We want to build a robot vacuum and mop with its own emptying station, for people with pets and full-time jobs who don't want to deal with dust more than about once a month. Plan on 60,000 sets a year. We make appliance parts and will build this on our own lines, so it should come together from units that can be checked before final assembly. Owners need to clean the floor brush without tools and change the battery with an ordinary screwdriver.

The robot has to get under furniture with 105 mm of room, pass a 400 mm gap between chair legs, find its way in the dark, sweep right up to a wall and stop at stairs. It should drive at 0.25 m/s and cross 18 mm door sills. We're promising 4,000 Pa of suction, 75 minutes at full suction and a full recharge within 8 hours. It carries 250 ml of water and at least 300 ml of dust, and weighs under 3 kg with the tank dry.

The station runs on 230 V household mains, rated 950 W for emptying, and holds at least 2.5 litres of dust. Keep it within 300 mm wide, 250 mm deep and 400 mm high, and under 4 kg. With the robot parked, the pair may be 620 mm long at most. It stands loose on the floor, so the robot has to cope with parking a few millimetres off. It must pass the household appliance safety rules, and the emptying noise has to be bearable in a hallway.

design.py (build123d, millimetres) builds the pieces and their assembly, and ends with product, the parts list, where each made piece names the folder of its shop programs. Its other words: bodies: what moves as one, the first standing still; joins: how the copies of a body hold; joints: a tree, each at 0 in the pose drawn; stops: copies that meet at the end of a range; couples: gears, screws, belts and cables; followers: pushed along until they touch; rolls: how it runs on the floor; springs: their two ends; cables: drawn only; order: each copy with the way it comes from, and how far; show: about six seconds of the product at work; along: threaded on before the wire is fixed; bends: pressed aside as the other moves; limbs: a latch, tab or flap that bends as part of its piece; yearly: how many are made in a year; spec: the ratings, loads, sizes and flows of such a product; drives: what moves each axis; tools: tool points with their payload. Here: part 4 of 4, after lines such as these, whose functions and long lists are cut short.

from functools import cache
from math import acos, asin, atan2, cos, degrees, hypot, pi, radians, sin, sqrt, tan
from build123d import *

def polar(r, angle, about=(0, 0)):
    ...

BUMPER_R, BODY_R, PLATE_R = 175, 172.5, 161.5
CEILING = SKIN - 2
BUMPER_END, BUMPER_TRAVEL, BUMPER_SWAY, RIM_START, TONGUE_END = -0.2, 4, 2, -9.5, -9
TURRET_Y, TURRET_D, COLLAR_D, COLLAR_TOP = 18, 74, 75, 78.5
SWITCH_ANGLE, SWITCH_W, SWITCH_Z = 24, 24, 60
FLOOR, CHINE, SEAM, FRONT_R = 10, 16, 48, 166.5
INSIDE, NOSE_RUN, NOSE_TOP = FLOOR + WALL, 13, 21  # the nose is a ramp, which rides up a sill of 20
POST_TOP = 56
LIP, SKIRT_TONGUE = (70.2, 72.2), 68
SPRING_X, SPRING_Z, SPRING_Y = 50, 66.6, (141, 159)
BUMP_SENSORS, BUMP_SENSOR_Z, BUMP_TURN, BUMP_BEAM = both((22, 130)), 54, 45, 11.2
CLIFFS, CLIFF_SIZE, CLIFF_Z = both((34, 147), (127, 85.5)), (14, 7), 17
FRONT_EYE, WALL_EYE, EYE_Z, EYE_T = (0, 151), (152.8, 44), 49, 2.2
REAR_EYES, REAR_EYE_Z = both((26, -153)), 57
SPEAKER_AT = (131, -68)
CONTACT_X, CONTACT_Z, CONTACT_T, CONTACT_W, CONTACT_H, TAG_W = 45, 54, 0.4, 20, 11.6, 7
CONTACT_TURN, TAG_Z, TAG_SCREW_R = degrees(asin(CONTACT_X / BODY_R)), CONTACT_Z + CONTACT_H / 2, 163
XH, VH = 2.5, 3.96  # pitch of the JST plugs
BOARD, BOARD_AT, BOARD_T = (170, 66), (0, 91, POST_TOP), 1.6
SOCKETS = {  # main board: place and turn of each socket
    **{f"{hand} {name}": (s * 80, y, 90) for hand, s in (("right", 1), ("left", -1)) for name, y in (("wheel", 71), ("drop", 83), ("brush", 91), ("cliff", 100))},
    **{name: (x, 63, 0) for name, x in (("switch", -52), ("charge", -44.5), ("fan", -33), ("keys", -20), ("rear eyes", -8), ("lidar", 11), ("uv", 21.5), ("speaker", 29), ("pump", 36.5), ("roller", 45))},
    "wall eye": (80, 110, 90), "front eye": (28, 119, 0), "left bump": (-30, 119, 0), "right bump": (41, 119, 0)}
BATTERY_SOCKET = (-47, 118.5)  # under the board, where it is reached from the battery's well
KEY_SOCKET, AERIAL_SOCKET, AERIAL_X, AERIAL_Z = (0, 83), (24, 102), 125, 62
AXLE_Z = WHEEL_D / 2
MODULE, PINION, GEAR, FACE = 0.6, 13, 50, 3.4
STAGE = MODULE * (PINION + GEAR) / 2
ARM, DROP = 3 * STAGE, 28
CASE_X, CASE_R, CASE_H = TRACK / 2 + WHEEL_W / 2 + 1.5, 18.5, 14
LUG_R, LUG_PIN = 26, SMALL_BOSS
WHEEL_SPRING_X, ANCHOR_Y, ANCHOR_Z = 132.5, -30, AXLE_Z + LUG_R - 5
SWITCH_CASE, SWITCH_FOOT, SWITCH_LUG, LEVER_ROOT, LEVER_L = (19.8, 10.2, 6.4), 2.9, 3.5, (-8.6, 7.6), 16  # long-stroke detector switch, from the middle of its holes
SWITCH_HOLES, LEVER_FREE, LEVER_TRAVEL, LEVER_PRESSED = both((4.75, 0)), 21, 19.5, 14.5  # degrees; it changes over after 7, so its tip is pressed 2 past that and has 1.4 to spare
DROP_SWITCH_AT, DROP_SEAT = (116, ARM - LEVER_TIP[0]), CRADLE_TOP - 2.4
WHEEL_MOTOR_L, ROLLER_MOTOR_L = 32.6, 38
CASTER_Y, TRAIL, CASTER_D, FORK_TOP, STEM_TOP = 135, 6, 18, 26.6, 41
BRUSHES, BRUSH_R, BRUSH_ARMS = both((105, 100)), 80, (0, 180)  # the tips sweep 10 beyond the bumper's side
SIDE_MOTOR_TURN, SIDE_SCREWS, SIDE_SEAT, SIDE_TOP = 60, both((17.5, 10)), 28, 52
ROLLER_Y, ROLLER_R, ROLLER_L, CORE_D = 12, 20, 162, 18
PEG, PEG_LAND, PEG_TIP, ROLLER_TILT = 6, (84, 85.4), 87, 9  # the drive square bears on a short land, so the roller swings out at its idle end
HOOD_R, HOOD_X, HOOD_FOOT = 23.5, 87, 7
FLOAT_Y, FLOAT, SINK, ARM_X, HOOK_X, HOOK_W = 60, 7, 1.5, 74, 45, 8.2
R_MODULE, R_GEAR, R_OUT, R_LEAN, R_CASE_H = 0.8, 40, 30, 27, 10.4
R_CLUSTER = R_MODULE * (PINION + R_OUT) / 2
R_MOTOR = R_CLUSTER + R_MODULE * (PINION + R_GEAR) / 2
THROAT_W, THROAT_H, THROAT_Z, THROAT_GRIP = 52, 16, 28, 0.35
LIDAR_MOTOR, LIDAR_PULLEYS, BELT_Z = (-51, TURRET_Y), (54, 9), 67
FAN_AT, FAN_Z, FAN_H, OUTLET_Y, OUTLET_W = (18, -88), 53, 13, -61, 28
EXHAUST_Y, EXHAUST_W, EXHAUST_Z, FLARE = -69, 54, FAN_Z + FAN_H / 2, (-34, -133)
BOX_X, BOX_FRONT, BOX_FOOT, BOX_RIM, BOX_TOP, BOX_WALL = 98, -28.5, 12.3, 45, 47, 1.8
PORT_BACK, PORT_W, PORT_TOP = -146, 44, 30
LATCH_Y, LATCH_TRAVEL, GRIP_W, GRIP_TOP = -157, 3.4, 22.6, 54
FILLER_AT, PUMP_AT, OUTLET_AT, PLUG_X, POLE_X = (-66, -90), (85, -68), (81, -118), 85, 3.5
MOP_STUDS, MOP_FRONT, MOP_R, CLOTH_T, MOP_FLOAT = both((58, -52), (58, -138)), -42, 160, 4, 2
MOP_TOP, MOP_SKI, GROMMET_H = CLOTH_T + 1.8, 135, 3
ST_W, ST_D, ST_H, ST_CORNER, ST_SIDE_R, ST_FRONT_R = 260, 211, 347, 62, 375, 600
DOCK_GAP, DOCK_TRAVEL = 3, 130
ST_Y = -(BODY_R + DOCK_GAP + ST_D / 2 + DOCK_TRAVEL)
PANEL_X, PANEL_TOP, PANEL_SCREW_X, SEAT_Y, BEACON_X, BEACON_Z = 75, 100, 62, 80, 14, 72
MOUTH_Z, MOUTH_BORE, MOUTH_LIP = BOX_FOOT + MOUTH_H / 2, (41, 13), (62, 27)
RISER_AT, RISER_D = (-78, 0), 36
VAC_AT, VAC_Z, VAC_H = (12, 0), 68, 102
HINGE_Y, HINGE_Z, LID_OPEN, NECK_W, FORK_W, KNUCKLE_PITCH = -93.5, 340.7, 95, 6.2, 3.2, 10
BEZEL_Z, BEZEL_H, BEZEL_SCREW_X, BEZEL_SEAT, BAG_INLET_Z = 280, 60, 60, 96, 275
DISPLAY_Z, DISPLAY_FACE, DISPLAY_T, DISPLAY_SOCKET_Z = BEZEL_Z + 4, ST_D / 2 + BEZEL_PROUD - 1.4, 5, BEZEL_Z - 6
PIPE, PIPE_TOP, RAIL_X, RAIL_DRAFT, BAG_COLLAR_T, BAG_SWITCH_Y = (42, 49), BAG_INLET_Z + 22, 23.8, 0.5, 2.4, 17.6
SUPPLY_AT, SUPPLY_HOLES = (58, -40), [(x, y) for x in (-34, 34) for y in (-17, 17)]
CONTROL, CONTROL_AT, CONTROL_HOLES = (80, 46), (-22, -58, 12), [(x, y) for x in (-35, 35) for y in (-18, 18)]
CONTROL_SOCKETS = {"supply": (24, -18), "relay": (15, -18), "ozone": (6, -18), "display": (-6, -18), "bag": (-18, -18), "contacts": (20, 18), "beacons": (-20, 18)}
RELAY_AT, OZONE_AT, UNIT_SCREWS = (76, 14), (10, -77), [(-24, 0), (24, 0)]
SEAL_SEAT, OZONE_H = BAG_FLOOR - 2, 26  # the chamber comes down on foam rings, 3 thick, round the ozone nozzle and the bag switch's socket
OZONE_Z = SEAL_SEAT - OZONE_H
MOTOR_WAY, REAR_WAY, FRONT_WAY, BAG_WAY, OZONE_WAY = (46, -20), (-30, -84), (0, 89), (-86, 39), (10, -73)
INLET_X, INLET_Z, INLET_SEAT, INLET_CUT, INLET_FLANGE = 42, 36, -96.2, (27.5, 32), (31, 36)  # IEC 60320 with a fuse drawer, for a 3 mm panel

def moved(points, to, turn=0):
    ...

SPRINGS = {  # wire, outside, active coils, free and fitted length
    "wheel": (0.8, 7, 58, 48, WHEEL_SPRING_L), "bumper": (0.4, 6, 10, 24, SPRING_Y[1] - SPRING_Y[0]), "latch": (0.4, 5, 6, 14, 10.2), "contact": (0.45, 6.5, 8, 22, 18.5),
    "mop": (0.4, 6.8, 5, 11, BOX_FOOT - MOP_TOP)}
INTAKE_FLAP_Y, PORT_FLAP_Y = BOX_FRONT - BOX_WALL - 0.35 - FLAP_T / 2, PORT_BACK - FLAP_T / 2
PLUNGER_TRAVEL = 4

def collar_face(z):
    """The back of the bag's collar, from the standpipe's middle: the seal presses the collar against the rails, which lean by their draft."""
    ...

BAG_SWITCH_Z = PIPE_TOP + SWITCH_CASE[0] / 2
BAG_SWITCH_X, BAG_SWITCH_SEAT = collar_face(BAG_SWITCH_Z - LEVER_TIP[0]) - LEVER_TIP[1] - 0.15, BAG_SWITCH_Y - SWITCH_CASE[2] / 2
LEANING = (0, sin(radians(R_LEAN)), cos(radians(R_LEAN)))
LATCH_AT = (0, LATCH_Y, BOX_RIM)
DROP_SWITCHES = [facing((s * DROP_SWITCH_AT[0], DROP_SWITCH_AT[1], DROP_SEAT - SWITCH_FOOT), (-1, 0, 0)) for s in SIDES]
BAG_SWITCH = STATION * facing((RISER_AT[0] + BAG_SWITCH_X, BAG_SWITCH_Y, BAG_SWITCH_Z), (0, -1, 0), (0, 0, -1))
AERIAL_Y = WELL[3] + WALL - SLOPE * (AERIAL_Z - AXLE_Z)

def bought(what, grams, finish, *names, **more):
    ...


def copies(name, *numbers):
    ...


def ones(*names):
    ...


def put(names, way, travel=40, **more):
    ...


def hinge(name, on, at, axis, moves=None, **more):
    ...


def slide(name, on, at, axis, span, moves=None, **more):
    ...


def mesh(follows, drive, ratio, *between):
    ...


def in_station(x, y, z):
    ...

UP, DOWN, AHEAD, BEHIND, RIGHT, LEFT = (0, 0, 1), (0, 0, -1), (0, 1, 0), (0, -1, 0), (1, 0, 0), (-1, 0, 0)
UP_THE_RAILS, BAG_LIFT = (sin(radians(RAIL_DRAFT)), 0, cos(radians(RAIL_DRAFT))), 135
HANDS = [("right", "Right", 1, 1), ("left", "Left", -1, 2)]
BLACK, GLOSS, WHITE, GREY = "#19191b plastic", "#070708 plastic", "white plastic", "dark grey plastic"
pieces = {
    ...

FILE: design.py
    **bought("infrared range and beacon sensor 3.3 V", 2, BLACK, "Infrared sensor"), **bought("UV-C LED module 14.4 V 1 W with quartz window", 7, "#8f7fe0 plastic", "UV lamp"),
    **bought("voice loudspeaker 8 ohm 1 W", 6, "steel", "Speaker"),
    **bought("lever detector switch 19.8 x 10.2 x 6.4, 0.1 A, 3.4 mm overtravel", 1.6, BLACK, "Drop switch", "Bag switch"),
    **bought("lever detector switch 19.8 x 10.2 x 6.4, 0.1 A, 3.4 mm overtravel", 0.15, "stainless steel", "Drop lever", "Bag lever"),
    **bought("surface-mount key switch, 1.6 N", 0.3, BLACK, "Key switch"), **bought("slide switch 0.5 A, snap-in", 3, BLACK, "Main switch"),
    **bought("pleated HEPA filter 85 x 53 x 9", 9, WHITE, "HEPA filter"), **bought("diaphragm water pump 5 V 1 W", 18, WHITE, "Water pump"),
    **bought("one-way valve for 2 mm tube", 0.5, WHITE, "Check valve", material="silicone"),
    **bought("silicone tube 2 x 3", 0.9, "clear", "Suction tube", material="silicone"), **bought("silicone tube 2 x 3", 0.1, "clear", "Delivery tube", material="silicone"),
    **bought("rubber grommet 3.4 x 7.9 x 3, 50 Shore A", 0.15, "black rubber", "Mop grommet", material="rubber EPDM"),  # bonded into its socket with a toughened adhesive for rubber
    **bought("contact pad 2 A", 1.2, "brass", "Pump pad", material="brass"), **bought("spring-loaded contact pin 2 A", 1, "brass", "Pump pin", material="brass"),
    **bought("vacuum motor 230 V 950 W, double insulated, with thermal cut-out", 820, "zinc steel", "Vacuum motor"),
    **bought("vacuum motor 230 V 950 W, double insulated, with thermal cut-out", 130, "aluminium", "Vacuum rotor"),
    **bought("open frame power supply 230 V to 19 V, 2 A, 38 W, with fuse", 75, "#b59a45 plastic", "Power supply"),
    **bought("solid state relay 230 V 10 A", 35, BLACK, "Motor relay"), **bought("ozone generator 19 V 2 W", 35, BLACK, "Ozone generator"),
    **bought("LED display 5 V with touch key", 16, GLOSS, "Display"), **bought("infrared beacon 5 V", 2, "#3a0d12 plastic", "Beacon"),
    **bought("mains inlet IEC C18 250 V 10 A, snap-in, with fuse T6.3 A", 17, BLACK, "Mains inlet"), **bought("non-woven dust bag 3.2 l with collar", 30, WHITE, "Dust bag"),
    **bought("self-adhesive rubber foot 16 x 2", 0.5, "black rubber", "Foot", material="rubber"),
}

bodies = {"chassis": ones("Chassis")}
joins, joints, couples, followers, stops, springs, drives, order = [], [], [], [], [], [], [], []
for hand, Hand, s, k in HANDS:
    arm, wheel, first, second, rotor, brush = [f"{hand} {part}" for part in ("arm", "wheel", "first gear", "second gear", "rotor", "brush")]
    case, cover, cradle = ones(f"{Hand} gear case", f"{Hand} gear cover", f"{Hand} cradle")
    pins, clusters, motor_screws = [copies(name, 2 * k - 1, 2 * k) for name in ("Gear pin", "Wheel cluster", "Motor screw")]
    cover_screws, tufts = copies("Cover screw", 4 * k)[-4:], copies("Tuft", 2 * k - 1, 2 * k)
    motor, shaft, pinion_, gear, axle, bush, end_bush, hub, tyre, switch, coil, side, spindle, brush_hub = [f"{name}-{k}" for name in (
        "Wheel motor", "Wheel rotor", "Wheel pinion", "Wheel gear", "Axle", "Axle bush", "Cover bush", "Wheel hub", "Tyre", "Drop switch", "Wheel spring", "Side motor", "Side shaft", "Brush hub")]
    out, inward, lever = (s, 0, 0), (-s, 0, 0), f"Drop lever-{k}"
    bodies |= {arm: [case, cover, motor, bush, end_bush, *pins, *motor_screws, *cover_screws], wheel: [axle, gear, hub, tyre], first: clusters[:1], second: clusters[1:],
               rotor: [shaft, pinion_], brush: [spindle, brush_hub, *tufts], f"{hand} drop lever": [lever]}
    joins += [[a, b, "press"] for a, b in ((bush, case), (end_bush, cover), (pins[0], case), (pins[1], case), (gear, axle), (hub, axle), (tyre, hub), (pinion_, shaft), (switch, cradle), (brush_hub, spindle))]
    joins += [[tuft_, brush_hub, "glue"] for tuft_ in tufts]  # the bristles' ends are fused into the hub
    joints += [hinge(arm, "chassis", (s * CASE_X, ARM, AXLE_Z), RIGHT, range=[0, DROP], lifted=True),
               *[hinge(name, arm, (s * CASE_X, n * STAGE, AXLE_Z), RIGHT) for n, name in enumerate((wheel, second, first, rotor))],
               hinge(brush, "chassis", (*BRUSHES[k - 1], FLOOR), (0, 0, s)),
               hinge(f"{hand} drop lever", "chassis", (DROP_SWITCHES[k - 1] * Pos(LEVER_ROOT)).position, RIGHT, range=[0, LEVER_TRAVEL])]
    followers += [{"joint": f"{hand} drop lever", "between": [lever, case], "toward": -1}, {"joint": f"{hand} contact", "between": [f"Dock contact-{k}", f"Charge contact-{k}"], "toward": -1}]
    couples += [mesh(second, wheel, -GEAR / PINION, clusters[1], gear), mesh(first, second, -GEAR / PINION, *clusters), mesh(rotor, first, -GEAR / PINION, pinion_, clusters[0])]
    stops += [{"joint": arm, "at": 0, "between": [case, cradle]}, {"joint": arm, "at": DROP, "between": [case, "Chassis-1"]}]
    springs += [{"copy": coil, "from": ["chassis", [s * WHEEL_SPRING_X, ANCHOR_Y + LUG_PIN / 2, AXLE_Z + LUG_R]], "to": [arm, [s * WHEEL_SPRING_X, ARM - LUG_PIN / 2, AXLE_Z + LUG_R]]},
                {"copy": f"Bumper spring-{k}", "from": ["chassis", [s * SPRING_X, SPRING_Y[0], SPRING_Z]], "to": ["bumper", [s * SPRING_X, SPRING_Y[1], SPRING_Z]]},
                {"copy": f"Contact spring-{k}", "from": ["station", in_station(s * CONTACT_X, SEAT_Y, CONTACT_Z)], "to": [f"{hand} contact", in_station(s * CONTACT_X, SEAT_Y + SPRINGS["contact"][4], CONTACT_Z)]}]
    # 3 mN m rated and 12 mN m stalled, through 56.9:1 at 73%
    drives += [{"joint": wheel, "by": [motor, shaft], "rated": 0.12, "peak": 0.5, "speed": 480}, {"joint": brush, "by": [side, spindle], "rated": 0.03, "peak": 0.08, "speed": 960}]
    order += [{"group": arm, "steps": [{"put": [case]}, put(bush, inward), put(pins, out), put([motor, shaft], inward, 60), put(motor_screws, out), put(pinion_, out), put(clusters[0], out), put(clusters[1], out),
                                       put(axle, out), put(gear, out), put(coil, out), {"group": f"{hand} cover", "steps": [{"put": [cover]}, put(end_bush, inward)]}, put(f"@{hand} cover", out), put(cover_screws, out),
                                       {"group": wheel, "steps": [{"put": [hub]}, put(tyre, out)]}, put(f"@{wheel}", inward)]},
              {"group": f"{hand} cradle", "steps": [{"put": [cradle]}, put([switch, lever], DOWN, 50)]},
              {"group": brush, "steps": [{"put": [brush_hub]}, put(tufts, DOWN)]}]

station = ones("Soleplate", "Lower shell", "Upper shell", "Lid gasket", "Display bezel", "Display", "Display plug", "Dock panel", "Mouth", "Mouth liner", "Elbow duct", "Riser", "Shelf", "Motor seat", "Vacuum motor", "Motor collar",
               "Motor cage", "Cage seal", "Bag chamber", "Inlet screen", "Standpipe", "Bag switch", "Control board", "Power supply", "Motor relay", "Ozone generator", "Mains inlet",
               "Duct seal", "Bag seal", "Motor filter", "Bag socket", "Bag plug")
for name, count in (("Foot", 4), ("Beacon", 2), ("Exhaust filter", 2), ("Floor seal", 2), ("Contact spring", 2), ("Sound pad", 2), ("Duct screw", 3), ("Base screw", 10), ("Panel screw", 2), ("Shelf screw", 4), ("Cage screw", 5), ("Chamber screw", 4), ("Screen screw", 3),
                    ("Switch screw", 2), ("Bezel screw", 2)):
    station += copies(name, count)
bodies |= {
    "bumper": ones("Bumper", "Bumper window", "Bumper strip") + copies("Strip screw", 4),
    "caster swivel": ones("Caster fork", "Caster stem", "Caster pin"), "caster": ones("Caster roller"),
    "roller float": ones("Roller housing", "Roller guard", "Guard lip", "Bearing cap", "Cap bush", "Roller case", "Roller cover", "Roller bush", "Roller gear pin", "Roller motor", "Throat")
    + copies("Roller case screw", 2) + copies("Roller cover screw", 3) + copies("Motor screw", 5, 6),
    "roller": ones("Roller core", "Drive end", "Idle end", "Roller pin", "Roller gear") + copies("Roller blade", 2) + copies("Bristle row", 2),
    "roller gear": ones("Roller cluster"), "roller rotor": ones("Roller rotor", "Roller pinion"),
    "lidar": ones("Lidar head"), "lidar motor": ones("Lidar pulley"), "fan": ones("Fan impeller"),
    "box": ones("Box tub", "Box top", "Filter frame", "Filter mesh", "HEPA filter", "Intake flap", "Port flap", "Fill plug", "Latch spring", "Water pump", "Check valve", "Suction tube", "Delivery tube")
    + copies("Mop grommet", 4) + copies("Pump pad", 2) + copies("Tube seal", 2),
    "mop": ones("Mop plate", "Mop cloth") + copies("Mop stud", 4) + copies("Mop spring", 4),
    "latch": ones("Box latch"),
    "station": station, "bag": ones("Dust bag"), "bag lever": ones("Bag lever"), "lid": ones("Lid", "Lid panel"), "station fan": ones("Vacuum rotor"), "right contact": ["Dock contact-1"], "left contact": ["Dock contact-2"],
}

for how, pairs in {
    "glue": [("Top plate", "Top shell"), ("Bumper window", "Bumper"), ("Speaker", "Chassis"), ("Guard lip", "Roller guard"), ("Drive end", "Roller core"), ("Idle end", "Roller core"), ("Filter seal", "Fan deck"),
             ("Fan gasket", "Fan deck"), ("Exhaust duct", "Fan"), ("HEPA filter", "Filter frame"), ("Water pump", "Box tub"), ("Mop cloth", "Mop plate"),
             ("Lid panel", "Lid"), ("Lid gasket", "Bag chamber"), ("Display", "Display bezel"), ("Bag socket", "Shelf"), ("Cage seal", "Motor cage"), ("Standpipe", "Bag chamber"),
             ("Bag seal", "Standpipe"), ("Duct seal", "Soleplate"), ("Riser", "Elbow duct"), ("Aerial", "Right cradle"), ("Filter mesh", "Filter frame")],
    "press": [("Caster stem", "Caster fork"), ("Caster pin", "Caster fork"), ("Roller pin", "Idle end"), ("Cap bush", "Bearing cap"), ("Roller bush", "Roller case"),
              ("Roller gear pin", "Roller case"), ("Roller pinion", "Roller rotor"), ("Exhaust foam", "Exhaust duct"), ("Intake flap", "Box top"), ("Port flap", "Box tub"), ("Fill plug", "Box top"),
              ("Check valve", "Box tub"), ("Suction tube", "Water pump"), ("Delivery tube", "Water pump"), ("Delivery tube", "Check valve"), ("Motor filter", "Inlet screen"), ("Motor seat", "Vacuum motor"),
              ("Motor collar", "Vacuum motor"), ("Motor seat", "Shelf"), ("Mouth liner", "Mouth"), ("Mouth", "Dock panel"), ("Mouth", "Elbow duct"), ("Throat", "Roller housing"),
              ("Battery plug", "Battery socket"), ("Bag plug", "Bag socket"), ("Display plug", "Display")],
    "weld": [("Box top", "Box tub")], "snap": [("Roller guard", "Roller housing"), ("Main switch", "Top shell"), ("Mains inlet", "Soleplate")],
    "rests": [("Filter frame", "Box top")], "solder": [("Battery socket", "Main board")],
}.items():
    joins += [[*ones(*pair), how] for pair in pairs]
for name, count, to, how in (("Cliff sensor", 4, "Chassis", "press"), ("Beacon", 2, "Dock panel", "glue"), ("Key switch", 2, "Key board", "solder"), ("Bristle row", 2, "Roller core", "glue"),
                             ("Pump pad", 2, "Box tub", "glue"), ("Pump pin", 2, "Chassis", "glue"), ("Mop grommet", 4, "Box tub", "glue"), ("Mop stud", 4, "Mop plate", "press"), ("Foot", 4, "Soleplate", "glue"),
                             ("Sound pad", 2, "Shelf", "glue"), ("Exhaust filter", 2, "Lower shell", "glue"), ("Tube seal", 2, "Box tub", "press"), ("Battery pad", 2, "Battery hatch", "glue")):
    joins += [[copy, f"{to}-1", how] for copy in copies(name, count)]
joins += [["Floor seal-1", "Shelf-1", "glue"], ["Floor seal-2", "Ozone generator-1", "glue"]]

along_case = lambda d: (HOOD_X, ROLLER_Y + d * LEANING[1], ROLLER_R + d * LEANING[2])
joints += [
    slide("bumper", "chassis", (0, BUMPER_R, LIP[0]), BEHIND, [0, BUMPER_TRAVEL]),  # in its diamond windows it also sways 2 to either side
    hinge("caster swivel", "chassis", (0, CASTER_Y, FORK_TOP), UP), hinge("caster", "caster swivel", (0, CASTER_Y - TRAIL, CASTER_D / 2), RIGHT),
    hinge("roller float", "chassis", (0, FLOAT_Y, ROLLER_R), LEFT, range=[-SINK, FLOAT], holds_by="load", lifted=True),  # the floor carries it by its bristles
    hinge("roller", "roller float", along_case(0), RIGHT), hinge("roller gear", "roller float", along_case(R_CLUSTER), RIGHT), hinge("roller rotor", "roller float", along_case(R_MOTOR), RIGHT),
    hinge("lidar", "chassis", (0, TURRET_Y, BELT_Z), UP), hinge("lidar motor", "chassis", (*LIDAR_MOTOR, BELT_Z), UP), hinge("fan", "chassis", (*FAN_AT, FAN_Z), UP),
    slide("latch", "box", LATCH_AT, DOWN, [0, LATCH_TRAVEL]),
    slide("box", "chassis", (0, BOX_FRONT, BOX_FOOT), BEHIND, [0, 100], comes_out=True, after={"latch": LATCH_TRAVEL}, holds_by=ones("Box latch", "Fan deck")),
    slide("mop", "box", (*MOP_STUDS[0], BOX_FOOT), UP, [-MOP_FLOAT, MOP_FLOAT], holds_by="load", lifted=True),  # the floor carries it by its cloth
    # The station stands free on the floor, and nothing joins the two: this slide is the way that the robot drives to it and from it
    slide("dock", "chassis", (0, -BODY_R, MOUTH_Z), AHEAD, [-200, DOCK_TRAVEL], "station", lifts_off=True),
    hinge("lid", "station", in_station(0, HINGE_Y, HINGE_Z), RIGHT, range=[0, LID_OPEN], holds_by="hand"),
    slide("bag", "station", in_station(RISER_AT[0] + collar_face(BAG_INLET_Z), 0, BAG_INLET_Z), UP_THE_RAILS, [0, BAG_LIFT], comes_out=True, after={"lid": LID_OPEN}, holds_by="hand"),
    hinge("bag lever", "station", (BAG_SWITCH * Pos(LEVER_ROOT)).position, AHEAD, range=[-LEVER_PRESSED, LEVER_TRAVEL - LEVER_PRESSED]),
    hinge("station fan", "station", in_station(*VAC_AT, VAC_Z), UP),
    *[slide(f"{hand} contact", "station", in_station(s * CONTACT_X, SEAT_Y, CONTACT_Z), BEHIND, [0, PLUNGER_TRAVEL]) for hand, _, s, _ in HANDS],
]
couples += [mesh("roller gear", "roller", -R_OUT / PINION, *ones("Roller cluster", "Roller gear")), mesh("roller rotor", "roller gear", -R_GEAR / PINION, *ones("Roller pinion", "Roller cluster")),
            {"follows": "lidar motor", "drive": "lidar", "between": ones("Lidar pulley", "Lidar head"), "belt": "Lidar belt-1"}]
stops += [{"joint": "roller float", "at": -SINK, "between": ones("Roller housing", "Chassis")}, {"joint": "roller float", "at": FLOAT, "between": ones("Roller housing", "Top shell")},
          *[{"joint": "bumper", "at": at, "between": ones("Bumper", "Top shell")} for at in (0, BUMPER_TRAVEL)], {"joint": "lid", "at": 0, "between": ones("Lid", "Bag chamber")}]
springs += [{"copy": "Latch spring-1", "from": ["box", [0, LATCH_Y, PORT_TOP + BOX_WALL]], "to": ["latch", [0, LATCH_Y, BOX_RIM - 3]]}]
springs += [{"copy": copy, "from": ["mop", [*at, MOP_TOP]], "to": ["box", [*at, BOX_FOOT]]} for copy, at in zip(copies("Mop spring", 4), MOP_STUDS)]
stops += [{"joint": "mop", "at": MOP_FLOAT, "between": ones("Mop plate", "Box tub")}, {"joint": "mop", "at": -MOP_FLOAT, "between": ones("Mop stud", "Mop grommet")}]
drives += [{"joint": "roller", "by": ones("Roller motor", "Roller rotor"), "rated": 0.06, "peak": 0.25, "speed": 7200},  # 10 mN m through 7.1:1 at 85%
           {"joint": "lidar", "by": ones("Lidar base", "Lidar pulley"), "rated": 0.004, "peak": 0.012, "speed": 1980},
           {"joint": "fan", "by": ones("Fan", "Fan impeller"), "rated": 0.01, "peak": 0.02, "speed": 150000},
           {"joint": "station fan", "by": ones("Vacuum motor", "Vacuum rotor"), "rated": 0.2, "peak": 0.4, "speed": 180000}]

order += [
    {"group": "roller gearbox", "steps": [{"put": ones("Roller case")}, put("Roller bush-1", LEFT), put("Roller gear pin-1", RIGHT), put(ones("Roller motor", "Roller rotor"), LEFT), put(copies("Motor screw", 5, 6), RIGHT),
                                          put("Roller gear-1", RIGHT), put("Roller cluster-1", RIGHT), put("Roller pinion-1", RIGHT), put("Roller cover-1", RIGHT), put(copies("Roller cover screw", 3), RIGHT)]},
    {"group": "roller", "steps": [{"put": ones("Roller core")}, put(copies("Roller blade", 2), RIGHT, 170), put("Bristle row-1", LEANING), put("Bristle row-2", [-v for v in LEANING]), put("Drive end-1", RIGHT),
                                  put("Idle end-1", LEFT), put("Roller pin-1", LEFT), {"group": "cap", "steps": [{"put": ones("Bearing cap")}, put("Cap bush-1", RIGHT)]}, put("@cap", LEFT)]},
    {"group": "guard", "steps": [{"put": ones("Roller guard")}, put("Guard lip-1", DOWN)]},
    {"group": "roller module", "steps": [{"put": ones("Roller housing")}, put("@roller gearbox", RIGHT, 60), put(copies("Roller case screw", 2), RIGHT), put("Throat-1", BEHIND)]},
    {"group": "box top", "steps": [{"put": ones("Box top")}, put("Intake flap-1", UP)]},
    {"group": "filter", "steps": [{"put": ones("Filter frame")}, put("Filter mesh-1", UP), put("HEPA filter-1", UP)]},
    {"group": "mop", "steps": [{"put": ones("Mop plate")}, put(copies("Mop stud", 4), UP), put(copies("Mop spring", 4), UP), put("Mop cloth-1", DOWN)]},
    {"group": "tube", "steps": [{"put": ones("Suction tube")}, {"put": copies("Tube seal", 2), "along": "Suction tube-1"}]},
    {"group": "pump", "steps": [{"put": ones("Water pump")}, put("@tube", BEHIND), put("Delivery tube-1", BEHIND), put("Check valve-1", BEHIND)]},
    {"group": "box", "steps": [{"put": ones("Box tub")}, put(copies("Mop grommet", 4), DOWN), put("@pump", UP), put(ones("Port flap", "Latch spring") + copies("Pump pad", 2), UP), put("Box latch-1", UP), put("@box top", UP),
                               put("@filter", UP), put("Fill plug-1", UP)]},
    {"group": "deck", "steps": [{"put": ones("Fan deck")}, put("Filter seal-1", DOWN), put("Fan gasket-1", UP), put(ones("Fan", "Fan impeller"), UP), put(copies("Fan screw", 3), UP),
                                put("Exhaust duct-1", LEFT, 90), put("Exhaust foam-1", LEFT), put(copies("Infrared sensor", 3, 4), UP), put(copies("Sensor screw", 5, 6), UP)]},
    {"group": "board", "steps": [{"put": ones("Main board")}, put("Battery socket-1", DOWN)]},
    {"group": "bumper", "steps": [{"put": ones("Bumper")}, put("Bumper window-1", AHEAD, 60)]},
    {"group": "keys", "steps": [{"put": ones("Key board")}, put(copies("Key switch", 2), UP)]},
    {"group": "top", "steps": [{"put": ones("Top shell")}, put("Key pad-1", UP), put("Top plate-1", UP), put("Turret cap-1", UP), put(copies("Turret screw", 3), DOWN),
                               put("@keys", DOWN), put(copies("Key screw", 4), DOWN), put("Main switch-1", (*polar(1, SWITCH_ANGLE - 90), 0)),
                               *[put(f"Charge contact-{k}", (*polar(1, s * CONTACT_TURN - 90), 0)) for _, _, s, k in HANDS], put(copies("Contact screw", 2), DOWN)]},
    {"group": "caster", "steps": [{"put": ones("Caster fork")}, put("Caster roller-1", DOWN), put("Caster pin-1", RIGHT)]},
    {"group": "hatch", "steps": [{"put": ones("Battery hatch")}, put(copies("Battery pad", 2), UP)]},
    {"put": ones("Chassis")},
    put(copies("Cliff sensor", 4) + ones("UV lamp", "Speaker") + copies("Pump pin", 2) + copies("Infrared sensor", 2) + copies("Bump sensor", 2), UP, 70),
    put(copies("Lamp screw", 2) + copies("Sensor screw", 4), UP, 60),
    put("@caster", DOWN), put("Caster stem-1", UP, 60),
    *[put([f"Side motor-{k}", f"Side shaft-{k}"], UP, 70) for k in (1, 2)], put(copies("Side motor screw", 4), UP, 60),
    *[step for hand, *_ in HANDS for step in (put(f"@{hand} arm", UP, 80), put(f"@{hand} cradle", UP, 50))], put(copies("Cradle screw", 6), UP), put("Aerial-1", AHEAD, 20),
    # Each wheel spring hangs on its arm's lug; its other loop is pulled on to the anchor, and secured through the wheel's opening
    *[put(f"{name}-{k}", DOWN, 60) for k in (1, 2) for name in ("Anchor washer", "Anchor screw")],
    put("@roller module", UP, 80), put(copies("Pivot cap", 2), UP, 60), put(copies("Pivot screw", 2), UP, 60),
    put("@box", UP, 60), put("@deck", UP), put(copies("Deck screw", 4), UP), put("@board", UP), put(copies("Board screw", 4), UP),
    put(ones("Lidar base", "Lidar head", "Lidar pulley", "Lidar belt"), UP), put(copies("Lidar screw", 4), UP),
    put(copies("Bumper spring", 2), UP), put("@bumper", AHEAD, 190), put("Bumper strip-1", DOWN), put(copies("Strip screw", 4), DOWN), put("@top", UP, 60), put(copies("Shell screw", 8), DOWN, 70),
    put("Battery plug-1", DOWN, 60), put("Battery-1", DOWN, 60), put("@hatch", DOWN), put(copies("Hatch screw", 4), DOWN),
    # The roller goes in as the owner fits it: its square first, then its idle end is swung up
    {"put": ["@roller"], "turn": {"at": [sum(PEG_LAND) / 2, ROLLER_Y, ROLLER_R], "axis": list(BEHIND), "angle": ROLLER_TILT}, "path": [[-6, 0, -1], [0, 0, -50]]},
    put("@guard", DOWN), put("@right brush", DOWN), put("@left brush", DOWN), put("@mop", DOWN),
    {"group": "mouth", "steps": [{"put": ones("Mouth")}, put("Mouth liner-1", BEHIND, 60)]},
    {"group": "lower shell", "steps": [{"put": ones("Lower shell")}, put("Exhaust filter-1", LEFT), put("Exhaust filter-2", RIGHT)]},
    {"group": "panel", "steps": [{"put": ones("Dock panel")}, put(copies("Dock contact", 2), BEHIND), put(copies("Contact spring", 2), BEHIND)]},
    {"group": "bezel", "steps": [{"put": ones("Display bezel")}, put("Display-1", BEHIND)]},
    {"group": "upper shell", "steps": [{"put": ones("Upper shell")}, put("@bezel", AHEAD), put(copies("Bezel screw", 2), BEHIND)]},
    {"group": "standpipe", "steps": [{"put": ones("Standpipe")}, put("Bag seal-1", RIGHT), put(ones("Bag switch", "Bag lever"), UP), put(copies("Switch screw", 2), AHEAD)]},
    {"group": "chamber", "steps": [{"put": ones("Bag chamber")}, put("@standpipe", UP, 170), put("Lid gasket-1", UP)]},
    {"group": "lid", "steps": [{"put": ones("Lid")}, put("Lid panel-1", UP)]},
    {"group": "station", "steps": [
        {"put": ones("Soleplate")}, put(copies("Foot", 4), DOWN), put("Mains inlet-1", BEHIND), put("@panel", AHEAD), put(copies("Panel screw", 2), BEHIND),
        put("Duct seal-1", UP, 60), put("Elbow duct-1", UP, 60), put(copies("Duct screw", 3), UP, 60), put("@mouth", AHEAD, 60),
        put(ones("Control board", "Power supply", "Motor relay"), UP, 60), put(copies("Base screw", 10), UP, 60), put("Shelf-1", UP, 60), put(copies("Shelf screw", 4), UP), put(copies("Beacon", 2), AHEAD),
        put(ones("Riser", "Motor seat", "Ozone generator", "Bag socket") + copies("Sound pad", 2), UP, 150), put(ones("Vacuum motor", "Vacuum rotor"), UP, 120), put("Motor collar-1", UP), put("Motor cage-1", UP, 120),
        put(copies("Cage screw", 5), UP, 120), put(ones("Cage seal") + copies("Floor seal", 2), UP),
        # Up to here the sides are open, and every lead is plugged into the control board; the other two plugs are reached from above
        put("@lower shell", UP, 190), put("@upper shell", UP), put("Display plug-1", BEHIND, 20), put("@chamber", UP, 170), put(copies("Chamber screw", 4), UP, 170),
        put(ones("Bag plug", "Inlet screen"), UP, 170), put(copies("Screen screw", 3), UP, 170), put("Motor filter-1", UP, 170), put("Dust bag-1", UP_THE_RAILS, 170), put("@lid", UP)]},
    put("@station", BEHIND),
]


def lead(d, colour, *points, on="chassis"):
    """A cable along straight runs, with its corners rounded; a fourth word names another body that carries a point."""
    spots = [Vector(*p[:3]) + (Vector(0, ST_Y, 0) if on == "station" else Vector()) for p in points]
    runs = [(b - a).normalized() for a, b in zip(spots, spots[1:])]
    through = []
    for p, spot, before, after in zip(points, spots, runs[:1] + runs, runs + runs[-1:]):
        cut = 3.5 * d * tan(radians(before.get_angle(after)) / 2)
        for at, way in ((spot - before * cut, before), (spot + after * cut, after))[:2 if cut > 0.01 else 1]:
            through.append([p[3] if len(p) > 3 else on, [round(v, 2) for v in at], [round(v, 3) for v in way]])
    return {"d": d, "finish": colour, "through": through}


def pair(d, apart, *points, on="chassis"):
    """A red and a black lead side by side, with the step from their middle to the black one."""
    return [lead(d, colour, *[(p[0] + s * apart[0], p[1] + s * apart[1], *p[2:]) for p in points], on=on) for s, colour in ((-1, RED), (1, DARK))]


def plugged(name, along=0):
    """The last two points of a cable that comes down into a socket of the main board, so far along its row of pins; it turns clear above the plug."""
    x, y = polar(along, SOCKETS[name][2], SOCKETS[name])
    return (x, y, HIGH_LANE), (x, y, POST_TOP + BOARD_T)


def plugged_in_station(name, z, along=0):
    x, y = moved([CONTROL_SOCKETS[name]], CONTROL_AT)[0]
    return (x + along, y, z), (x + along, y, CONTROL_AT[2] + BOARD_T)


# Robot
#   BAT 14.4 V, 8 A at peak: the pack's lead and keyed plug, to the socket under the board and the 10 A fuse. A P-channel transistor passes it on to VM while the main switch ("switch")
#   is on and the power key or the controller holds its gate; at 12 V the controller lets go, and the robot is off.
#   DOCK 19 V 1 A: charge contacts ("charge"), to the MAX1873 charger, which holds 0.9 A and 16.8 V by itself, and to an input that says that the robot is docked.
#   VSYS: VM or DOCK, each by a diode, so that the robot starts on the station with a flat pack. +5V 3 A: TPS5430 from VSYS. +3V3 0.8 A: AMS1117 from +5V.
#   Wheel motors: a DRV8871 each on VM, limited to 1.1 A; their Hall encoders go to the controller's timers by a cable of their own, in the same plug ("wheel").
#   Side brushes 0.1 A ("brush"), roller 0.9 A and 3 A stalled ("roller"), UV lamp ("uv", cut by both drop switches): a transistor each on VM.
#   Fan 2.3 A: its own driver on VM, with PWM and tacho ("fan"). Pump 0.2 A ("pump") and lidar motor 0.3 A ("lidar"): a transistor each on +5V. The pump's winding tells that the box is in.
#   Lidar data: serial input of the Linux module that keeps the map ("lidar"). Radio: a coaxial lead from that module to the aerial. Speaker: PAM8302 ("speaker").
#   Cliff, bump, front, wall and both rear sensors, drop switches and keys: +3V3, to the controller's inputs, each by the socket of its name.
#   On both boards, sockets with unlike pin-outs differ in series or number of poles; the third pole of pump, UV lamp and ozone generator stays empty.
#   Red leads are plus, and go to pin 1 (the right beacon's to pin 3). The left side brush's pair is crossed, so that both brushes sweep inward. Of the charge contacts, the left ones are plus.
# Station
#   Mains 230 V 4.3 A: inlet with its T6.3 A fuse, to the supply's terminal; the live core goes on through the relay to the vacuum motor. No metal on mains can be touched.
#   +19V 2 A: supply, to the control board ("supply"), the relay's input, the ozone generator, and the contacts, which a transistor cuts above 1.6 A. +5V 0.1 A: L7805, to display and beacons.
#   The left and right beacons send a code each, and the robot's two rear sensors steer it along the line between them.
#   The bag switch goes by its plug in the chamber's floor to the controller's input ("bag"), and bars the relay when no bag is in.
RED, DARK, PALE, LIVE, NEUTRAL = "#b3221d plastic", "black rubber", "#d8d8d2 plastic", "#6b4226 plastic", "#2a5db0 plastic"
HIGH_LANE, TERMINAL_X = CEILING - 1.3, HOOD_X - ROLLER_MOTOR_L - 3.5
MAINS_X, UNIT_TOP, INLET_BACK = SUPPLY_AT[0] + 32, CONTROL_AT[2] + 22, INLET_SEAT + 31.8
SIDE_CAN, TAG_END, LUG_TOP = polar(22, 90 + SIDE_MOTOR_TURN, BRUSHES[0]), polar(TAG_SCREW_R - 6, CONTACT_TURN - 90), DROP_SEAT + SWITCH_LUG - 0.5
cables = []
for hand, _, s, _ in HANDS:
    side = lambda *points: [(s * p[0], *p[1:]) for p in points]
    pole, terminal = RED if s < 0 else DARK, polar(-s * 10.5, 180 - R_LEAN, along_case(R_MOTOR)[1:])
    cables += [
        *pair(1.2, (s * 0.5, 0.5), *side((91, ARM + 12, AXLE_Z, f"{hand} arm"), (91, ARM + 14, AXLE_Z, f"{hand} arm"), (91, 82, AXLE_Z + 1), (96, 82, 48), (96, 67, HIGH_LANE)), *plugged(f"{hand} wheel", -4)),
        lead(1.4, PALE, *side((91, ARM + 12, AXLE_Z + 4, f"{hand} arm"), (91, ARM + 14, AXLE_Z + 4, f"{hand} arm"), (91, 80, AXLE_Z + 5), (92, 82, 52), (92, 73, HIGH_LANE)), *plugged(f"{hand} wheel", 2)),
        *[lead(1, colour, *side((DROP_SWITCH_AT[0] - 1, DROP_SWITCH_AT[1] + 8 * n, LUG_TOP), (106 + n, DROP_SWITCH_AT[1] + 8 * n, HIGH_LANE), (106 + n, 83 + n, HIGH_LANE)), *plugged(f"{hand} drop", n))
          for n, colour in ((-1, RED), (1, DARK))],
        *pair(1, (s * 0.5, s * 0.5), *side((SIDE_CAN[0] + 5, SIDE_CAN[1] - 5, SIDE_TOP), (SIDE_CAN[0] + 5, SIDE_CAN[1] - 5, 69), (91, 91, HIGH_LANE)), *plugged(f"{hand} brush")),
        lead(1.2, PALE, *side((*CLIFFS[2], CLIFF_Z + 12), (*CLIFFS[2], HIGH_LANE)), *plugged(f"{hand} cliff")),
        lead(1.2, PALE, *side((*CLIFFS[0], CLIFF_Z + 12), (*CLIFFS[0], 38), (42, 128, 48), (42, 129, HIGH_LANE)), *plugged(f"{hand} bump", s * 2)),
        lead(1.2, PALE, *side((27, 129, BUMP_SENSOR_Z + 1.6), (27, 129, HIGH_LANE)), *plugged(f"{hand} bump", -s * 2)),
        # One lead each of the main switch, the charge contacts, the rear sensors, the roller motor, the pump, its spring pins and the station's contacts
        lead(1, RED, *[(*moved([(2.5 * s, depth - BODY_R)], (0, 0), SWITCH_ANGLE)[0], SWITCH_Z) for depth in (12, 15.5)], (61 + 2.5 * s, -142, 69), (58, -125.5 + s * 0.5, 69), (-46, -125.5 + s * 0.5, 69),
             (-88 + s, -92, HIGH_LANE), (-88 + s, 44 - s, HIGH_LANE), (SOCKETS["switch"][0] + s, 44 - s, HIGH_LANE), *plugged("switch", s)),
        lead(1.4, pole, (*side(TAG_END)[0], TAG_Z), (*side(TAG_END)[0], 69.5), (s * 42, -128.5 + s * 0.7, 69.5), (-56, -128.5 + s * 0.7, 69.5),
             (-93 + s, -96, HIGH_LANE), (-93 + s, 48 - s, HIGH_LANE), (SOCKETS["charge"][0] + s, 48 - s, HIGH_LANE), *plugged("charge", s)),
        lead(1.2, PALE, (s * (REAR_EYES[0][0] - 5.5), REAR_EYES[0][1] - 4, REAR_EYE_Z + 6), (s * (REAR_EYES[0][0] - 5.5), -152, REAR_EYE_Z + 6), (s * 21, -144, 69), (s * 21, -131.8 + s * 0.6, 69),
             (-62, -131.8 + s * 0.6, 69), (-98 + s, -100, HIGH_LANE), (-98 + s, 53.5 - s, HIGH_LANE), (SOCKETS["rear eyes"][0] + s, 53.5 - s, HIGH_LANE), *plugged("rear eyes", s)),
        lead(1.4, pole, (TERMINAL_X, *terminal, "roller float"), (TERMINAL_X - 6, *terminal, "roller float"), (40 + s * 1.25, 38 + 4 * s, HIGH_LANE), *plugged("roller", 1.25 * s)),
        lead(1.2, pole, (PLUG_X + s * POLE_X, PUMP_AT[1] + 22, 29), (PLUG_X + s * POLE_X, -40, 29), (PLUG_X + s * POLE_X, -40, 41.5), (PLUG_X + s * POLE_X, BOX_FRONT - 4.4, 41.5), on="box"),
        lead(1, pole, (PLUG_X + s * POLE_X, BOX_FRONT + 6, 42), (PLUG_X + s * POLE_X, s - 14, 42), (PLUG_X + s * POLE_X, s - 14, 67), (37.5 + s * 0.6, s, 67), (37.5 + s * 0.6, 50, 67), *plugged("pump", 0.75 * (s - 1))),
        lead(1.2, pole, (s * CONTACT_X, SEAT_Y + PLUNGER_TRAVEL, CONTACT_Z, f"{hand} contact"), (s * CONTACT_X, 74, CONTACT_Z, f"{hand} contact"), (s * CONTACT_X, 52, CONTACT_Z), (s * 20, 40, 46),
             (s - 2, 10, 46), *plugged_in_station("contacts", 46, s), on="station"),
        *pair(1, (0.6, 0), (s * BEACON_X, ST_D / 2 - 11.1, BEACON_Z), (s * BEACON_X, FRONT_WAY[1] + 1, BEACON_Z), (s * 3, FRONT_WAY[1] - 1, BEACON_Z), (s * 3, FRONT_WAY[1] - 1, 53), (2 * s - 34, 20, 53),
              *plugged_in_station("beacons", 53, 1.5 * s), on="station"),
    ]
cables += [
    # The pack's lead, 70 long, lies folded in the bay: it is plugged in while the pack lies beside its well
    *[lead(d, colour, *[(BATTERY_SOCKET[0] + k * VH, y, z) for y, z in ((108.7, 47), (111.6, 45), (111.6, 14), (124.5, 14), (124.5, 26), (BATTERY_SOCKET[1], 34), (BATTERY_SOCKET[1], POST_TOP - 4.2 * VH))])
      for k, d, colour in ((-1, 1.8, RED), (0, 1.8, DARK), (1, 1, PALE))],
    lead(1.1, DARK, (*AERIAL_SOCKET, POST_TOP + BOARD_T), (*AERIAL_SOCKET, 68), (70, 105, 69), (112, 100, 66), (112, 86, AERIAL_Z), (112, AERIAL_Y + 0.4, AERIAL_Z)),
    *pair(1.4, (0.6, 0.5), (FAN_AT[0], -47.5, 61), (FAN_AT[0], -30, 61), (-20, -24, 65), (-68, -8, 65), (-68, 36, 65), (-40, 49, 68), *plugged("fan", -XH)),
    *pair(1.2, (1, 0), (8, 52, POST_TOP + 2), (8, 52, HIGH_LANE), *plugged("lidar", -3)),
    *pair(1, (0.6, 0), (21.5, 54, INSIDE + 7.6), (21, 52, HIGH_LANE), *plugged("uv", -0.6)),
    *pair(1, (0.5, 0.3), (*SPEAKER_AT, INSIDE + 5), (*SPEAKER_AT, 65), (60, -30, 65), (35.5, -5, 65), (35.5, 40, 65), *plugged("speaker")),
    lead(1.2, PALE, (5.5, 155, 55), (5.5, 143, 55), (12, 137, 60), (25, 134, 68), *plugged("front eye")),
    lead(1.2, PALE, (WALL_EYE[0] + 4, 49.5, 55), (150.5, 49.5, 55), (150.5, 76, 52), (128, 98, 56), (104, 110, HIGH_LANE), *plugged("wall eye")),
    # The keys' lead has a loop of 150, so that it is plugged in while the top shell stands beside the chassis
    lead(1.2, PALE, (*KEY_SOCKET, 66.9), (0, 73, 66.9), (-28, 73, 67), (-36, 106, 69), (-70, 106, 69), (-70, 71, 70), (-34, 69, HIGH_LANE), *plugged("keys")),
]
cables += [lead(*run, on="station") for run in (
    (2.2, LIVE, (INLET_X + 7, INLET_BACK, 39), (INLET_X + 7, -55, 39), (MAINS_X + 2, -46, 44), (MAINS_X + 2, -46, 31)),
    (2.2, NEUTRAL, (INLET_X - 7, INLET_BACK, 39), (INLET_X - 7, -48, 39), (MAINS_X - 2, -42, 50), (MAINS_X - 2, -42, 31)),
    (2.2, LIVE, (MAINS_X + 2, -36, 31), (MAINS_X + 2, -36, 46), (MAINS_X, 10, 46), (MAINS_X, 10, UNIT_TOP)),
    (2.2, LIVE, (82, 18, UNIT_TOP), (82, 18, 50), (MOTOR_WAY[0] - 1, MOTOR_WAY[1] + 3, 50), (MOTOR_WAY[0] - 1, MOTOR_WAY[1] + 3, VAC_Z + 11.5)),
    (2.2, NEUTRAL, (MAINS_X - 2, -36, 31), (MAINS_X - 2, -36, 48), (MOTOR_WAY[0] - 3, MOTOR_WAY[1] - 1, 48), (MOTOR_WAY[0] - 3, MOTOR_WAY[1] - 1, VAC_Z + 11.5)))]
for run in (
        (1.4, (0.8, -0.3), (SUPPLY_AT[0] - 32, SUPPLY_AT[1], 31), (SUPPLY_AT[0] - 32, SUPPLY_AT[1], 40), *plugged_in_station("supply", 30)),
        (1, (0.5, -0.4), (62, 14, UNIT_TOP), (62, 14, 43), (20, -20, 44), *plugged_in_station("relay", 32)),
        (1, (0.4, 0.5), (OZONE_AT[0] - 18.6, REAR_WAY[1], OZONE_Z + 16), (*REAR_WAY, OZONE_Z + 16), (*REAR_WAY, 48), *plugged_in_station("ozone", 26, -1)),
        (1.2, (0.7, 0), (0, DISPLAY_FACE - DISPLAY_T - 4.2 * XH, DISPLAY_SOCKET_Z), (0, FRONT_WAY[1], DISPLAY_SOCKET_Z), (0, FRONT_WAY[1], 50), (-28, 20, 50), *plugged_in_station("display", 50, -2)),
        (1, (0.9, 0), (*BAG_WAY, SEAL_SEAT - 2.8), (*BAG_WAY, 48), (-56, 18, 48), *plugged_in_station("bag", 48))):
    cables += pair(*run, on="station")
for shift, z, colour in ((-0.9, BAG_SWITCH_Z + 8, RED), (0.9, BAG_SWITCH_Z - 0.8, DARK)):
    run = [(BAG_WAY[0], BAG_SWITCH_Y, z), (*BAG_WAY, z), (*BAG_WAY, SEAL_SEAT - 2.8 + 4.2 * XH)]
    cables.append(lead(1, colour, (RISER_AT[0] + BAG_SWITCH_X - SWITCH_FOOT - SWITCH_LUG, BAG_SWITCH_Y, z), *[(x + shift, y, h) for x, y, h in run], on="station"))

spin = lambda turns: {"right brush": 540 * turns, "left brush": 540 * turns, "roller": -1080 * turns, "lidar": 720 * turns, "fan": 1440 * turns}
product = {
    "name": "Robot vacuum and mop with emptying station", "yearly": 60000,
    "pieces": pieces, "bodies": bodies, "joins": joins, "joints": joints, "couples": couples, "stops": stops, "springs": springs, "drives": drives, "cables": cables, "order": order,
    "rolls": {"along": AHEAD, "wheels": [["right wheel", "Tyre-1"], ["left wheel", "Tyre-2"], ["caster", "Caster roller-1"]]},
    "followers": followers + [{"joint": "bag lever", "between": ones("Bag lever", "Dust bag"), "toward": -1}],
    "bends": [ones("Throat", other) for other in ("Chassis", "Fan deck", "Box tub")] + [ones("Mouth", "Box tub")],
    "limbs": [{"name": "intake flap", "of": "Intake flap-1", "box": [[-30, -2, -30], [30, 2, -9]], "at": [0, INTAKE_FLAP_Y, BOX_TOP - 9.9], "axis": LEFT, "range": [0, 50]},
              {"name": "port flap", "of": "Port flap-1", "box": [[-22, -2, -18], [22, 2, -3.5]], "at": [0, PORT_FLAP_Y, PORT_TOP - 1.7], "axis": LEFT, "range": [0, 60]}],
    "tools": [{"on": "Box tub-1", "at": [FILLER_AT[0], FILLER_AT[1], 30], "payload_kg": 0.25}],
    "show": [{"move": {"roll": 180, "dock": -180, "intake flap": 45, **spin(1)}, "seconds": 2}, {"move": {"bumper": BUMPER_TRAVEL, "roller float": FLOAT, **spin(1.2)}, "seconds": 0.4},
             {"move": {"bumper": 0, "roller float": 0, **spin(1.4)}, "seconds": 0.4}, {"move": {"roll": -DOCK_TRAVEL, "dock": DOCK_TRAVEL, "caster swivel": 180, "intake flap": 0, **spin(2)}, "seconds": 2},
             {"move": {"station fan": 2880, "port flap": 60}, "seconds": 1}, {"move": {"lid": LID_OPEN, "port flap": 0}, "seconds": 1.2}, {"move": {"bag": BAG_LIFT}, "seconds": 1}],
    "spec": {"grams": 2500 + 3500, "size": [2 * BUMPER_R, None, ST_H], "volts": 230, "watts": 950,
             "flows": [{"of": "air", "bar": -0.04, "in": [0, ROLLER_Y - HOOD_R, THROAT_Z], "out": [-120, EXHAUST_Y, EXHAUST_Z], "open": {"intake flap": 50}, "bore": 6}]},
}
